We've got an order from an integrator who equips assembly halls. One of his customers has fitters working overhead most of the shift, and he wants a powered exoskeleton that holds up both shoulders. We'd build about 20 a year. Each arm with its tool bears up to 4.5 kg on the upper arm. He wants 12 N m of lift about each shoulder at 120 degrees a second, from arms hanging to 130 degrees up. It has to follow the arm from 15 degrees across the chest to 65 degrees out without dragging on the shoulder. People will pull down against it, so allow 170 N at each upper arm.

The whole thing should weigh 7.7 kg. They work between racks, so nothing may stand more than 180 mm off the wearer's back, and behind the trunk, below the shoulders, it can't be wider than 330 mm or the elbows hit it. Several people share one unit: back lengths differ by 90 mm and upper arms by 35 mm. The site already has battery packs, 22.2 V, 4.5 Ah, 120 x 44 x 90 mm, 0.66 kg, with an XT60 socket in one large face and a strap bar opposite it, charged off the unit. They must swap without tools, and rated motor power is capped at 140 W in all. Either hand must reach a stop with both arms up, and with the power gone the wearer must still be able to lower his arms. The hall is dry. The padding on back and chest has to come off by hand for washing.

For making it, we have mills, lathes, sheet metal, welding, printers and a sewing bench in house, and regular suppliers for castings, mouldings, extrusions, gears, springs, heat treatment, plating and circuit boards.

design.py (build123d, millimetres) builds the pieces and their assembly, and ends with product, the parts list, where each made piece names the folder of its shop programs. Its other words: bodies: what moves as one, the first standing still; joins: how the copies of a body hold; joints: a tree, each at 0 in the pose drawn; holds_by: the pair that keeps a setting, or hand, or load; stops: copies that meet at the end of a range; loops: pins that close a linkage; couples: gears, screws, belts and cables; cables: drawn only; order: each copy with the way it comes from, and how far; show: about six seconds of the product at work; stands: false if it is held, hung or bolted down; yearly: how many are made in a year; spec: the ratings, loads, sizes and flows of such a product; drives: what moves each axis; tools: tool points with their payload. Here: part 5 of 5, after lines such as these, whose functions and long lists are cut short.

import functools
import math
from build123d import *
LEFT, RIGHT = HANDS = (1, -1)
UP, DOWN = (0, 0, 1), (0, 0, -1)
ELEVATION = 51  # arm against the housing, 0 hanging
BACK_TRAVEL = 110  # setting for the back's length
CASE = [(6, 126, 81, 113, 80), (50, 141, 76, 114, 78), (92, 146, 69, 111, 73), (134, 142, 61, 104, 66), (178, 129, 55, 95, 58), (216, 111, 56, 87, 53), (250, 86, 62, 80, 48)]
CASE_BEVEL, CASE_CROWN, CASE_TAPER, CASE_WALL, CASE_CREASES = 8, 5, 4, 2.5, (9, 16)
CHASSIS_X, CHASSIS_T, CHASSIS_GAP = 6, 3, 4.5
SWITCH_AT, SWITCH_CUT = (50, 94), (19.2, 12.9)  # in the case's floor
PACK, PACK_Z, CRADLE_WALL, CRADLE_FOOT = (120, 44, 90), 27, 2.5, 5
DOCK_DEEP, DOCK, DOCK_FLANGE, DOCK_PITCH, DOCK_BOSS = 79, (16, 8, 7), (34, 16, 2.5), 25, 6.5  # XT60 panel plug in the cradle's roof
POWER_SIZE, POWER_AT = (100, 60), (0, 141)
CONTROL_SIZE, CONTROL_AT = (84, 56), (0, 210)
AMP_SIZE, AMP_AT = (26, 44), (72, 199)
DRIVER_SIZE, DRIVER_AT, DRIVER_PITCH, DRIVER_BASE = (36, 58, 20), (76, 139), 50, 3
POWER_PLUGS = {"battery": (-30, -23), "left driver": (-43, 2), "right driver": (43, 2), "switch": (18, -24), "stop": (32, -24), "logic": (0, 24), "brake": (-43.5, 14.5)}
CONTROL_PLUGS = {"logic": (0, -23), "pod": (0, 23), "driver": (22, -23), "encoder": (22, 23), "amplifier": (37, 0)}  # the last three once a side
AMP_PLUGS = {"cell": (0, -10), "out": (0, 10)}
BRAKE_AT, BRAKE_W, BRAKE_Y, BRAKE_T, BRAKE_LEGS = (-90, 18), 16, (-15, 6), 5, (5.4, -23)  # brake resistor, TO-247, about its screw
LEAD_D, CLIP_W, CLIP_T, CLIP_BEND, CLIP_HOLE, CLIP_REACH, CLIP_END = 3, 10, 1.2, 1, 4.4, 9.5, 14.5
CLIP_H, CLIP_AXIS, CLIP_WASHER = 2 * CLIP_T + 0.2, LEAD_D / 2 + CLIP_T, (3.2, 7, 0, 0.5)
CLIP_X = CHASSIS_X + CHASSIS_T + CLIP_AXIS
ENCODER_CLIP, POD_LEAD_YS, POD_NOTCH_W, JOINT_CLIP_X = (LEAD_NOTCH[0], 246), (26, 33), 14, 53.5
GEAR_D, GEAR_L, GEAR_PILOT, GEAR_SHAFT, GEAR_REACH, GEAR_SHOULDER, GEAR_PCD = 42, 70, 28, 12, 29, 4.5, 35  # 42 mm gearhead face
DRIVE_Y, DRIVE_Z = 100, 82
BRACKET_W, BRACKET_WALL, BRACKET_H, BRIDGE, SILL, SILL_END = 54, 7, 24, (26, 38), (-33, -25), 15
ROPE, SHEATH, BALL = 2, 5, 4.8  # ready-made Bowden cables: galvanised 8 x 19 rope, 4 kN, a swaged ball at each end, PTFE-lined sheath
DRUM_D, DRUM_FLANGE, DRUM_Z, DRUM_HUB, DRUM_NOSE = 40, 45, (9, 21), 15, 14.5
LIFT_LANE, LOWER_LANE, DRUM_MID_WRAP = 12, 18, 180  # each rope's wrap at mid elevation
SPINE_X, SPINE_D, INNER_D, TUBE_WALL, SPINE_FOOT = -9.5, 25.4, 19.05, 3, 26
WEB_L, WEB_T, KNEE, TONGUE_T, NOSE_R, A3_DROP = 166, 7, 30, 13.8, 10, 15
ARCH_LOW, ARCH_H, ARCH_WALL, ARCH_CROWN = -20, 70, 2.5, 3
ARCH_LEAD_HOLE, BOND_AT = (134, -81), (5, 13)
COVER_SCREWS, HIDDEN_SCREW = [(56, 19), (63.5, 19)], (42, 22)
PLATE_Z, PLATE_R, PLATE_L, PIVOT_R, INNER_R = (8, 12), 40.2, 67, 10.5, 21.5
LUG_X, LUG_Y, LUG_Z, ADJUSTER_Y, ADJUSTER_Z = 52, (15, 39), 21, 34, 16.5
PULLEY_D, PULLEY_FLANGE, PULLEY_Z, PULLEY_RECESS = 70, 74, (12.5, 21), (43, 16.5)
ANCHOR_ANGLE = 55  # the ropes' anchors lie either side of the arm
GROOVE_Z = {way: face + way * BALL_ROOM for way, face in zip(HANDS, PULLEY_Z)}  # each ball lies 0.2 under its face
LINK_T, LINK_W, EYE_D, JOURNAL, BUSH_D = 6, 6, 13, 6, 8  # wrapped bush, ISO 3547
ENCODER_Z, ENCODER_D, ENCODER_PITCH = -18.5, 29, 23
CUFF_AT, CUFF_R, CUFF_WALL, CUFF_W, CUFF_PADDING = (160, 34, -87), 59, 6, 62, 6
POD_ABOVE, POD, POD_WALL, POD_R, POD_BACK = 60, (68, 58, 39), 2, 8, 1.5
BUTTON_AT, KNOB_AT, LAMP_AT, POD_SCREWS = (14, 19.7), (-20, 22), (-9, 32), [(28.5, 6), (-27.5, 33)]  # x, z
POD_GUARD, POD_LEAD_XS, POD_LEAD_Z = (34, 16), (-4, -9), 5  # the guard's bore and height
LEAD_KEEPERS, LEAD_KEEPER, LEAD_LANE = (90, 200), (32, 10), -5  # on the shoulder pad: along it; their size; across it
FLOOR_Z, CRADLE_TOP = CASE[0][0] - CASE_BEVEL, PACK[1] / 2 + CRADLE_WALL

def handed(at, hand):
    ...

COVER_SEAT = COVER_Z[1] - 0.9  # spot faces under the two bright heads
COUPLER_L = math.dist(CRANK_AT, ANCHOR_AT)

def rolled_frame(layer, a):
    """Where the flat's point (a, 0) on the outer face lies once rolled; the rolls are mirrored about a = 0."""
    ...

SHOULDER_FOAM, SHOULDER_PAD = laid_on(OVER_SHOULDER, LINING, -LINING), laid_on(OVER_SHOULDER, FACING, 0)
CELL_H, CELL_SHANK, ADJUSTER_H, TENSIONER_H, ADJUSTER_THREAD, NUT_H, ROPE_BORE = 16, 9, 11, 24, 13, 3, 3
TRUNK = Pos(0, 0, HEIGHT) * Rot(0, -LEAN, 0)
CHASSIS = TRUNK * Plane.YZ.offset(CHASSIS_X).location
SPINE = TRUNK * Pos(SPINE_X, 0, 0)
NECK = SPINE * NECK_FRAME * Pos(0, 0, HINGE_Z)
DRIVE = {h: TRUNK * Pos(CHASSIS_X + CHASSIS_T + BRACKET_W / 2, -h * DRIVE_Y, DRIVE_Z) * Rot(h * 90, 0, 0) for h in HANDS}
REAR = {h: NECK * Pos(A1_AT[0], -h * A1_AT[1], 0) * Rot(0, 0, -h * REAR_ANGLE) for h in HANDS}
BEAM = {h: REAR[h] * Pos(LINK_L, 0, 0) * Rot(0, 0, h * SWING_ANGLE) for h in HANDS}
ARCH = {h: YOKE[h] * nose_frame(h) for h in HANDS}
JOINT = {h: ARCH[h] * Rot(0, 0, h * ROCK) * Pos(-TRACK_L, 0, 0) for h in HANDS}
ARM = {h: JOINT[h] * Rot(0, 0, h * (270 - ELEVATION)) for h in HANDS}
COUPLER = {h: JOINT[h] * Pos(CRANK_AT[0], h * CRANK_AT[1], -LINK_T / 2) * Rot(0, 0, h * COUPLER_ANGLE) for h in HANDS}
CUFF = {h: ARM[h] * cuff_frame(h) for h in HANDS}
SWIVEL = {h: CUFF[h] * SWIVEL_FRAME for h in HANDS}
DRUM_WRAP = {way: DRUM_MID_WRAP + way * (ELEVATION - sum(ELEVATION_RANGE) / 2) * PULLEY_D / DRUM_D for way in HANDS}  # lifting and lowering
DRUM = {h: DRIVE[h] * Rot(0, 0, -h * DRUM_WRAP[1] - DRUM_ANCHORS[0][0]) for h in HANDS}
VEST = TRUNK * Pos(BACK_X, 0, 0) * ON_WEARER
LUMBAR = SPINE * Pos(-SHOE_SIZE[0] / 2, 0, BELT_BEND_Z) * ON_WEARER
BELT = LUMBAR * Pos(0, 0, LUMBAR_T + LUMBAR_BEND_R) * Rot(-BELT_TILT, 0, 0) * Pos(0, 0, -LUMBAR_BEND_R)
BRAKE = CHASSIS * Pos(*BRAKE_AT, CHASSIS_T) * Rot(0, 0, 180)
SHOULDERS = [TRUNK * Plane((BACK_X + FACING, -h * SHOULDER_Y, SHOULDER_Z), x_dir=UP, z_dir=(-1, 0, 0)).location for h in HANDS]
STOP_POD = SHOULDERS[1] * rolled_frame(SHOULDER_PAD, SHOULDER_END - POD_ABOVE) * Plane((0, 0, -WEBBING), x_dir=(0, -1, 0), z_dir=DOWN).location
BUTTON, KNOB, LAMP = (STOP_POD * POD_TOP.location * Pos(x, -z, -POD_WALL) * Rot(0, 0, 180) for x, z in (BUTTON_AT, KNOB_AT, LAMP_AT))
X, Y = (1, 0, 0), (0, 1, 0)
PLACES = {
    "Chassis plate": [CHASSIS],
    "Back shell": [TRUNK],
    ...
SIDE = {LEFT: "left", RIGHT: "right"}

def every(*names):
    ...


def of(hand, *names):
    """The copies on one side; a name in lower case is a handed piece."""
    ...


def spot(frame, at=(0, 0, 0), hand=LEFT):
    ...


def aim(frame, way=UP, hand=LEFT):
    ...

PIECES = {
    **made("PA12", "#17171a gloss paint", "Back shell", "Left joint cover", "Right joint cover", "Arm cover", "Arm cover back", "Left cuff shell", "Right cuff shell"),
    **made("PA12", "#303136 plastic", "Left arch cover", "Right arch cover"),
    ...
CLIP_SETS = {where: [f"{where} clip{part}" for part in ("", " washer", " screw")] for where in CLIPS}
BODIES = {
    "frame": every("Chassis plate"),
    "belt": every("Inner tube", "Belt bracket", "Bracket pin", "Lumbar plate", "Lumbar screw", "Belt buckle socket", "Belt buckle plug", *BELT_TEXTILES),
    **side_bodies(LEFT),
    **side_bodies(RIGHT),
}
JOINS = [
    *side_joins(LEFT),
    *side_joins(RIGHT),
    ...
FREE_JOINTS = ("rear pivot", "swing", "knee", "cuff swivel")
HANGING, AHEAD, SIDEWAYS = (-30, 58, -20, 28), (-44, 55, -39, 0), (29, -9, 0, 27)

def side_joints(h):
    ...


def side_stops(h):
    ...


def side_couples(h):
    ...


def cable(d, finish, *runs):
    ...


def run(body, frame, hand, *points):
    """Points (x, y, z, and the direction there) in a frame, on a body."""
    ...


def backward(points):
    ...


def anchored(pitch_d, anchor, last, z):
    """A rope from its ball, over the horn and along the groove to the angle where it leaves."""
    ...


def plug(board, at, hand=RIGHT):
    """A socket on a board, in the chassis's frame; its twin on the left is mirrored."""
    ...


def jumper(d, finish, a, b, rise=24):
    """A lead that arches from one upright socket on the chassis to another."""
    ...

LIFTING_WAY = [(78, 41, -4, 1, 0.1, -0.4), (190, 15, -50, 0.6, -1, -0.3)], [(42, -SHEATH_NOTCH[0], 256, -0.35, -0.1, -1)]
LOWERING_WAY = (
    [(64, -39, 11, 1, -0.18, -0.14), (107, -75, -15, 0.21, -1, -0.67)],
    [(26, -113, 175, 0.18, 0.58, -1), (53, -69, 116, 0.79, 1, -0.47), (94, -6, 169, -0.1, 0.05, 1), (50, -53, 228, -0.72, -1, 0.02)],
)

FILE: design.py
def side_cables(h):
    drum, mouth = DRUM_D / 2, PLATE_L + NUT_H + ADJUSTER_H - 5
    driver = [(*handed((DRIVER_AT[0], DRIVER_AT[1] + y), h), CHASSIS_T + DRIVER_SIZE[2]) for y in (-14, 0, 14)]

    def socket(at):
        return run("frame", CHASSIS, LEFT, (*at, *DOWN))

    def bowden(way, lane, stop, *sheath):
        """A sheath from the joint to the drive, and its rope from the ball in the pulley to the ball in the drum."""
        y, x, top = way * ADJUSTER_Y, way * drum, BRIDGE[1] + stop
        sheath = [run("housing", JOINT[h], h, (mouth, y, ADJUSTER_Z, *X), (mouth + 8, y, ADJUSTER_Z, *X)), *sheath, run("frame", DRIVE[h], h, (x, top + 1, lane, 0, -1, 0), (x, top - 5, lane, 0, -1, 0))]
        leaves, meets = 180 - way * 90, 90 - way * 90
        on_pulley = run("arm", JOINT[h], h, *anchored(PULLEY_D, 270 - ELEVATION + way * ANCHOR_ANGLE, leaves, GROOVE_Z[way * h]))
        on_drum = run("drum", DRIVE[h], h, *anchored(DRUM_D, meets - way * DRUM_WRAP[way], meets, lane))
        return [cable(SHEATH, "black rubber", *sheath), cable(ROPE, "zinc-plated steel", on_pulley, *sheath, backward(on_drum))]

    lifting = [run("arch", ARCH[h], h, *LIFTING_WAY[0]), run("frame", TRUNK, h, *LIFTING_WAY[1])]
    lowering = [run("arch", ARCH[h], h, *LOWERING_WAY[0]), run("frame", TRUNK, h, *LOWERING_WAY[1])]
    on_plate, on_chassis = -PLATE_Z[1] - CLIP_AXIS, [(CLIP_X, -ENCODER_CLIP[0], ENCODER_CLIP[1] + s * CLIP_W / 2, *DOWN) for s in HANDS]
    return [
        *bowden(1, LIFT_LANE, CELL_H, *lifting),
        *bowden(-1, LOWER_LANE, TENSIONER_H, *lowering),
        cable(  # joint encoder: clipped at both ends, with its slack lying in the arch
            LEAD_D,
            "black rubber",
            run("housing", JOINT[h], h, (13, 0, ENCODER_Z + 1.6, 1, 0, -0.2), (21, 0, ENCODER_Z + 0.6, *X), (31, 0, ENCODER_Z + 0.6, *X), *[(JOINT_CLIP_X - s * CLIP_W / 2, CLIP_REACH, on_plate, *X) for s in HANDS]),
            run("yoke", ARCH[h], h, (0, 13, -16, 1, 0, -0.1)),
            run("arch", ARCH[h], h, (30, -9, -28, 1, 0, -0.55), (58, 32, -42, 1, 0, -0.55), (86, -9, -56, 1, 0, -0.55), (116, 24, -71, 1, 0, -0.55), (ARCH_LEAD_HOLE[0], ARCH_LOW, ARCH_LEAD_HOLE[1], 0.1, -1, -0.05)),
            run("frame", TRUNK, h, *on_chassis, (24, -50, 228, 1, 0.2, 0), (40, -36, 230, *Y)),
            socket(plug(CONTROL_AT, CONTROL_PLUGS["encoder"], h)),
        ),
        cable(  # bonding braid across the tracking pivot; its eye lies under the bond screw
            1.5,
            "tin",
            run("housing", JOINT[h], h, (COVER_SCREWS[1][0] + 18, COVER_SCREWS[1][1], COVER_SEAT + 2.2, *X)),
            run("yoke", ARCH[h], h, (BOND_AT[0] + 4, BOND_AT[1] + 5, 19, 0, -0.2, -1), (BOND_AT[0] + 1, BOND_AT[1] + 3, TONGUE_T / 2, *DOWN)),
        ),
        cable(4.5, "grey rubber", run("frame", DRIVE[h], h, (29.5, 11, 2 - GEAR_L, *Y)), run("frame", TRUNK, h, (62, -56, 121, -0.3, -1, 0.4)), socket(driver[0])),  # motor: phases, Hall sensors, encoder
        cable(2.5, "grey rubber", run("frame", DRIVE[h], h, (drum, BRIDGE[1] + 9, LIFT_LANE - 6.5, *DOWN)), run("frame", TRUNK, h, (47, -82, 160, -0.1, 0.3, 1)), socket(plug(AMP_AT, AMP_PLUGS["cell"], h))),  # load cell
        jumper(2.5, "grey rubber", plug(AMP_AT, AMP_PLUGS["out"], h), plug(CONTROL_AT, CONTROL_PLUGS["amplifier"], h), 18),
        jumper(3, "grey rubber", driver[2], plug(CONTROL_AT, CONTROL_PLUGS["driver"], h), 20),
        jumper(4, "red rubber", driver[1], plug(POWER_AT, POWER_PLUGS["right driver"], h), 17),
    ]


def in_case(d, finish, socket, *points):
    return cable(d, finish, run("frame", TRUNK, LEFT, *points), run("frame", CHASSIS, LEFT, (*plug(POWER_AT, POWER_PLUGS[socket]), *DOWN)))


def pod_lead(k, source, socket, *inside):
    """From the pod over the right shoulder pad, under its keepers, and through the case's top to a clip."""
    x, y, lane = POD_LEAD_XS[k], POD_LEAD_YS[k], LEAD_LANE + (k - 0.5) * (LEAD_D + 0.2)
    return cable(
        LEAD_D,
        "black rubber",
        run("frame", STOP_POD, LEFT, *source, (x, POD[1] / 2 - 12, POD_LEAD_Z, *Y), (x, POD[1] / 2 + 1, POD_LEAD_Z, *Y)),
        *[run("frame", SHOULDERS[1] * rolled_frame(SHOULDER_PAD, a), LEFT, (0, lane, -LEAD_D / 2, -1, 0, 0)) for a in (255, 222, LEAD_KEEPERS[1], 185, 140, LEAD_KEEPERS[0], 75)],
        run("frame", TRUNK, LEFT, (-12 + 2 * k, y + 20, 277, 1, -1.1, -0.3), (CLIP_X, y, CASE[-1][0] + CASE_BEVEL, *DOWN), (CLIP_X, y, ENCODER_CLIP[1] - 14, *DOWN), *inside),
        run("frame", CHASSIS, LEFT, (*socket, *DOWN)),
    )


def brake_lead(s):
    """From one leg of the brake resistor, over the left gearhead to the power board."""
    (x, tip), (y, z, face) = BRAKE_LEGS, plug(POWER_AT, POWER_PLUGS["brake"])
    at_leg = run("frame", BRAKE, LEFT, (s * x, tip, BRAKE_T / 2, 0, -1, 0), (s * x, tip - 9, BRAKE_T / 2 + 9, *UP))
    between = run("frame", TRUNK, LEFT, (61, -62 - 1.5 * s, DRIVE_Z, 0, 0.6, 1), (42, -36 - 1.2 * s, POWER_AT[1], -0.4, 0, 1))
    return cable(1.8, "red rubber", at_leg, between, run("frame", CHASSIS, LEFT, (y, z - 2 * s, face, *DOWN)))


# Supply rails
#   22.2 V, 8.4 A peak: battery, 15 A fuse on the power board, relay, both motor drivers (3.6 A each, limited to 4.2 A, 0.75 mm2).
#     A chopper on the drivers' side of the relay holds the rail under 28 V when the motors generate (80 W at most) and the pack takes
#     nothing: 3.4 A, 92 W, by two 0.75 mm2 leads into the brake resistor, which lies on the chassis with thermal paste
#     and has sleeved legs. Six lowerings a minute leave 4 W there.
#   22.2 V, 0.3 A: 2 A fuse, main switch, 5 V converter (9 to 72 V); and through the stop button's first contact to the relay's coil and to
#     the precharge: 22 ohm, a 0.2 A resettable fuse and a transistor that the processor turns on for 0.2 s at most (1.1 A for 20 ms).
#     The processor closes the relay only on charged drivers.
#   5 V, 0.5 A: converter to the controller board. 3.3 V, 0.2 A: its regulator to processor, trunk inertial sensor, encoders,
#     amplifiers, low-battery buzzer and pod. The stop button's second contact, on a lead of its own, gates both drivers' enables
#     and is read by the processor; that lead also serves the assist knob and the status lamp.
# Each motor's phases, Hall sensors and encoder reach its driver by the motor lead; the command lead brings set current and enable.
# Each joint encoder reaches the controller through its arch; each load cell reaches it through its amplifier. There is no holding brake or fan.
# Force limit: above 900 N at either load cell (the gearhead's 18 N m) a comparator latches both drivers off within 0.1 s, whatever the processor does.
CABLES = [
    *side_cables(LEFT),
    *side_cables(RIGHT),
    in_case(5, "red rubber", "battery", (CHASSIS_X + CHASSIS_T + DOCK_DEEP, 0, PACK_Z + CRADLE_TOP + DOCK_BOSS + DOCK_FLANGE[2], *UP), (84, -10, 92, -0.4, -0.4, 1), (50, -26, 117, -1, -0.35, 0.15)),
    in_case(3, "black rubber", "switch", (SWITCH_AT[0] + 3.5, SWITCH_AT[1], FLOOR_Z + 17, *UP), (76, 62, 76, 0.1, -0.8, 1), (56, 20, 116, -1, -0.2, 0.2)),
    *[brake_lead(s) for s in HANDS],
    jumper(3, "red rubber", plug(POWER_AT, POWER_PLUGS["logic"]), plug(CONTROL_AT, CONTROL_PLUGS["logic"]), 12),
    pod_lead(
        0,
        [(BUTTON_AT[0], POD[1] / 2 - 32, BUTTON_AT[1] - 4, 0, -1, 0), (5, -14, 10.5, -1, 0, -0.6), (POD_LEAD_XS[0], -3, POD_LEAD_Z, *Y)],
        plug(POWER_AT, POWER_PLUGS["stop"]),
        *[(CLIP_X, POD_LEAD_YS[0], 210, *DOWN), (CLIP_X, 39, 192, 0, 1, -0.4), (24, 52, 188, *X), (61, 44, 160, 0.1, -0.25, -1), (44, 34, 124, -1, -0.2, -0.7)],
    ),
    pod_lead(
        1,
        [(KNOB_AT[0], POD[1] / 2 - POD_WALL - 8.5, KNOB_AT[1], 0, -1, 0), (-14.5, 7, 13.5, 0.65, 0, -1)],
        plug(CONTROL_AT, CONTROL_PLUGS["pod"]),
        *[(CLIP_X, 43, 220, 0, 1, -0.2), (24, 55, 219, *X), (48, 26, 222, 0, -1, 0.2)],
    ),
    # that lead's cores part behind the potentiometer, and two go on to the lamp's legs
    *[cable(1, finish, run("frame", LAMP, LEFT, (s * 1.25, 0, -4, *DOWN), (s * 2 + 5.5, -5, -14, 1, -1, 0)), run("frame", KNOB, LEFT, (s * 3, 0, -8.5, *UP))) for s, finish in zip(HANDS, ("red rubber", "black rubber"))],
]

# ---------------------------------------------------------------- order of assembly


def put(copies, frame=None, way=UP, travel=60, hand=LEFT):
    return {"put": copies, "from": aim(frame, way, hand), "travel": travel} if frame else {"put": copies}


def each(copies, travel=40, way=UP):
    """One copy after the other, each along its own axis."""
    return [put([copy], PLACES[name][int(k) - 1], way, travel) for copy in copies for name, _, k in [copy.rpartition("-")]]


def threaded(copies):
    # webbing is reeved in; piping is fed along its edge as it is sewn on
    return [{"put": [copy], "in_place": "threaded"} for copy in copies]


def aside(name, steps, *coming, **more):
    return [{"group": name, "steps": steps}, put([f"@{name}"], *coming, **more)]


def bearing(h, kind, k, way=UP):
    rings = [of(h, f"{kind} bearing {ring}")[k] for ring in ("outer", "inner")]
    return {**each(rings[:1], 30, way)[0], "put": rings}


def with_balls(h, wheel, ball, frame):
    return [put(of(h, wheel)), *[put([copy], frame, way, 10) for copy, way in zip(of(h, ball), (DOWN, UP))]]


def drive_steps(h):
    s, frame = SIDE[h], DRIVE[h]
    motor = [put(of(h, "Gearhead housing", "Gearhead output", "Motor stator", "Motor encoder", "Motor rotor")), put(of(h, "Drum key"), DRUM[h], X)]
    steps = [
        put(of(h, "drive bracket")),
        *each(of(h, "Bearing plate dowel", "Rope guard", "Guard screw")),
        *aside(f"{s} gear motor", motor, frame, DOWN),
        *each(of(h, "Gearhead screw", "Load cell", "Sheath stop")),
        *each(of(h, "Sheath ferrule")),  # each cable's ball goes ahead, through the 5 mm bore, and is laid in the drum before that goes on its shaft
        *aside(f"{s} drum", with_balls(h, "Drum", "Drum ball", frame), frame),
        *aside(f"{s} bearing plate", [put(of(h, "Bearing plate")), bearing(h, "Drum", 0, DOWN)], frame),
        *each(of(h, "Bearing plate screw")),
    ]
    return [*aside(f"{s} drive", steps, frame, X, 90), *each(of(h, "Bracket screw"))]


def shoulder_steps(h):
    s, frame = SIDE[h], JOINT[h]
    link = aside(f"{s} tracking link", [put(of(h, "Tracking link")), *each(of(h, "Link bush"))], COUPLER[h], X)
    holder = [put(of(h, "Rod holder")), *link, *each(of(h, "Crank pin", "Pulley dowel", "Arm rod", "Rod screw")), put(of(h, "Index block"), ARM[h], X, 100), *each(of(h, "Block screw"))]
    inner = [put(of(h, "Inner plate")), bearing(h, "Joint", 1, DOWN), *each(of(h, "Plate dowel"))]
    cap = [put(of(h, "Encoder cap")), *each(of(h, "Joint encoder", "Encoder screw"))]
    yoke = aside(f"{s} yoke", [put(of(h, "yoke")), *each(of(h, "Knee bush", "Pivot bush"))], BEAM[h], (-1, 0, 0))
    arch = [put(of(h, "arch beam")), *each(of(h, "Hinge bush")[2:]), *yoke, *each(of(h, "Knee pin", "Knee circlip"), 50), put(of(h, "arch cover"), BEAM[h], (-1, 0.02, 0), 230, h), *each(of(h, "Arch screw", "Arch foot screw", "Bond screw"))]
    saddle = [put(of(h, "Cuff saddle")), *each(of(h, "Buckle insert")), put(of(h, "Cuff buckle"), CUFF[h], (0, -1, 0)), *each(of(h, "Buckle screw"))]
    sling = [*threaded(of(h, "Cuff strap")), *each(of(h, "Cuff wrap"), 90, (0, h, 0)), *threaded(of(h, "Cuff wrap piping"))]
    steps = [
        put(of(h, "Outer plate")),
        bearing(h, "Joint", 0, DOWN),
        *each(of(h, "Stop pin", "Stop buffer")),
        *aside(f"{s} rods", holder, frame, DOWN),
        *aside(f"{s} inner plate", inner, frame, DOWN),
        *each(of(h, "Plate screw")),
        put(of(h, "Encoder magnet"), frame, DOWN),
        *aside(f"{s} encoder", cap, frame, DOWN),
        *each(of(h, "Cap screw", "Cap pad", *CLIP_SETS["Joint"])),
        *aside(f"{s} arch", arch, ARCH[h], X),
        *each(of(h, "Pivot pin", "Pivot circlip", "Anchor stud")),
        *each(of(h, "Anchor clip"), 15, (-1, 0, 0)),
        put(of(h, "Cuff slider"), ARM[h], X),
        *each(of(h, "Arm cover", "Tip screw", "Index screw", "Arm cover back")),
        *aside(f"{s} cuff shell", [put(of(h, "cuff shell")), *each(of(h, "Swivel bush"))], frame, DOWN),
        *each(of(h, "Cuff screw")),
        *aside(f"{s} cuff", saddle + sling, SWIVEL[h], DOWN, 12),
        *each(of(h, "Swivel pin", "Swivel circlip")),
        *each(of(h, "Cuff pad"), 90, (0, h, 0)),
    ]
    pins, clips = of(h, "Hinge pin"), of(h, "Hinge circlip")
    return [
        put(of(h, "Rear link"), REAR[h], (1, -0.3, 0), hand=h),
        *each([pins[0], clips[0]], 70),
        *aside(f"{s} shoulder", steps, REAR[h], (0, -1, 0), 80, hand=h),
        *each([pins[1]], 70),
        *each([clips[1]], 15),
        *aside(f"{s} pulley", with_balls(h, "Joint pulley", "Pulley ball", frame), frame),  # the balls come through the lock nuts and the lugs
        *each(of(h, "Pulley screw")),
        *[step for k, (adjuster, nut) in enumerate(zip(of(h, "Barrel adjuster"), of(h, "Adjuster nut"))) for step in aside(f"{s} adjuster {k + 1}", [put([adjuster]), *each([nut], way=DOWN)], frame, X, 25)],
        *aside(f"{s} joint cover", [put(of(h, "joint cover")), *each(of(h, "Cover insert"))], frame),
        *each(of(h, "Hidden cover screw", "Earth lug", "Cover screw")),
    ]


SPINE_STEPS = [
    put(every("Spine tube")),
    *aside("crossbar", [put(every("Crossbar")), *each([bush for h in HANDS for bush in of(h, "Hinge bush")[:2]])], NECK),
    *each(every("Crossbar screw", "Tube plug")),
    *each(every("Spine clamp")[::-1], 220, DOWN),
    put(every("Spine collar"), SPINE, DOWN),
    *aside("inner tube", [put(every("Inner tube")), put(every("Belt bracket"), SPINE, DOWN), *each(every("Bracket pin"), 50)], SPINE, DOWN, 200),
    *each(every("Spine stop screw", "Collar screw")),
]
POD_STEPS = [
    put(every("Stop pod")),
    put(every("Stop button body", "Stop button head"), BUTTON),
    put(every("Stop button nut"), BUTTON, DOWN),
    put(every("Status lamp"), LAMP, DOWN),
    put(every("Potentiometer body", "Potentiometer shaft"), KNOB, DOWN, 80),
    *each(every("Potentiometer nut", "Assist knob", "Pod floor", "Pod screw")),
]
BELT_STEPS = [
    put(every("Belt pad")),
    put(every("Belt lining"), BELT, Y, 140),
    put(every("Lumbar plate"), BELT, DOWN),
    *threaded(every("Belt pad piping")),
    *threaded(every("Left belt strap", "Right belt strap")),
    put(every("Belt buckle socket", "Belt buckle plug"), BELT),
    put(every("Hip cover"), BELT, DOWN, 200),
    *threaded(every("Hip cover piping")),
    put(every("Belt flap"), BELT, DOWN),
]
VEST_STEPS = [
    put(every("Back pad")),
    *each(every("Back loop"), way=DOWN),  # sewn on flat and open, before anything stiff is there
    *each(every("Shoulder pad"), 80, X),
    *each(every("Lead keeper")),
    put(every("Back lining"), VEST),
    *[put(of(h, "Shoulder lining"), TRUNK, (0, -h, 0)) for h in HANDS],
    *each(every("Left chest pad", "Right chest pad"), 120, (0, -1, 0)),
    *threaded(every("Back pad piping", "Shoulder pad piping", "Left chest pad piping", "Right chest pad piping", "Left chest strap", "Right chest strap")),
    *each(every("Strap adjuster", "Shoulder adjuster"), way=DOWN),
    *threaded(every("Left side strap", "Right side strap", "Strap tail", "Shoulder tab", "Shoulder strap")),
    put(every("Chest buckle socket", "Chest buckle plug"), VEST),
    *aside("stop pod", POD_STEPS, STOP_POD),
    put(every("Back plate"), VEST, DOWN),  # the loops are closed round it
]
SHELL_STEPS = [put(every("Back shell")), *each(every("Shell insert", "Hatch insert", "Main switch"))]
ORDER = [
    put(every("Chassis plate")),
    *each(every("Standoff"), way=DOWN),
    *aside("spine", SPINE_STEPS, CHASSIS, DOWN),
    *each(every("Clamp screw")),
    *drive_steps(LEFT),
    *drive_steps(RIGHT),
    *each(every("Power board", "Controller board", "Amplifier board", "Board screw", "Motor driver", "Driver screw", "Brake resistor", "Resistor screw", *CLIP_SETS["Case"])),
    *aside("cradle", [put(every("Battery cradle")), *each(every("Battery plug", "Plug screw"))], CHASSIS, UP, 90),
    *each(every("Cradle screw"), 90),
    *shoulder_steps(LEFT),
    *shoulder_steps(RIGHT),
    *aside("belt", BELT_STEPS, LUMBAR, (0, -1, 0), 80),
    *each(every("Lumbar screw")),
    *aside("vest", VEST_STEPS, VEST, UP, 60),
    *each(every("Pad screw")),
    *aside("shell", SHELL_STEPS, CHASSIS, UP, 130),  # once the pod's leads are plugged in
    *each(every("Shell screw"), 20),
    *aside("battery", [put(every("Battery")), *threaded(every("Battery loop"))], TRUNK, DOWN),
    put(every("Battery hatch"), TRUNK, DOWN),
    *each(every("Hatch screw")),
]


def both(joint, value):
    return {f"{s} {joint}": value for s in SIDE.values()}


def arms(direction, elevation):
    return {name: value for joint, angle in zip((*FREE_JOINTS, "elevation"), (*direction, elevation)) for name, value in both(joint, angle).items()}


# Rated: 0.134 N m x 126 x 70 / 40, at 80 per cent in the gears and 72 in the sheath (190 degrees of bend as it hangs free, friction 0.1), is 17 N m at the pulley.
# The four-bar lifts the housing too, which makes the cuff's lever up to 224 mm: 76 N there, 12 N m on the arm, 700 N in the tracking link.
# Peak: the drivers' limit of 4.2 A, which a lift may use, gives 20 N m, and 790 N in the rope at the drum, below the force limit. 4440 rpm under load is 120 degrees a second.
product = {
    "name": "Powered shoulder-support exoskeleton",
    "yearly": 20,
    "pieces": PIECES,
    "bodies": BODIES,
    "joins": JOINS,
    "joints": [
        *side_joints(LEFT),
        *side_joints(RIGHT),
        {"name": "back length", "type": "slide", "on": "frame", "moves": "belt", "at": spot(SPINE, (0, 0, SPINE_FOOT)), "axis": aim(SPINE, DOWN), "range": [0, BACK_TRAVEL], "holds_by": ["Spine collar-1", "Inner tube-1"]},
    ],
    "stops": [*side_stops(LEFT), *side_stops(RIGHT), *[{"joint": "back length", "at": end, "between": ["Spine stop screw-1", "Inner tube-1"]} for end in (0, BACK_TRAVEL)]],
    "loops": [{"between": [f"{SIDE[h]} tracking link", f"{SIDE[h]} yoke"], "at": spot(COUPLER[h], (COUPLER_L, 0, LINK_T / 2)), "axis": aim(COUPLER[h])} for h in HANDS],
    "couples": [*side_couples(LEFT), *side_couples(RIGHT)],
    "drives": [{"joint": f"{SIDE[h]} elevation", "by": of(h, "Motor stator", "Motor rotor"), "rated": 17, "peak": 20, "speed": 120, "brake": False} for h in HANDS],
    "tools": [{"on": of(h, "cuff shell")[0], "at": spot(CUFF[h]), "payload_kg": 4.5} for h in HANDS],  # an arm with its tool, as it bears on the cuff
    "cables": CABLES,
    "order": ORDER,
    "show": [
        {"move": both("elevation", 92), "seconds": 1.6},
        {"move": arms(SIDEWAYS, 40), "seconds": 1.3},
        {"move": arms(AHEAD, 40), "seconds": 1.6},
        {"move": both("elevation", 92), "seconds": 1},
        {"move": arms(HANGING, 20), "seconds": 1.2},
        {"move": both("elevation", -40), "seconds": 1},
        {"move": arms((0, 0, 0, 0), 0), "seconds": 1},
    ],
    "stands": False,  # it is worn
    "spec": {
        "grams": 7700,
        "volts": 22.2,
        "watts": 140,
        "loads": [{"on": of(h, "Cuff saddle")[0], "newtons": 170, "way": aim(ARM[h], Y, h), "at": spot(SWIVEL[h], (0, 0, CUFF_R))} for h in HANDS],  # the arm, at 20 N m and the shortest lever, 119 mm
    },
}
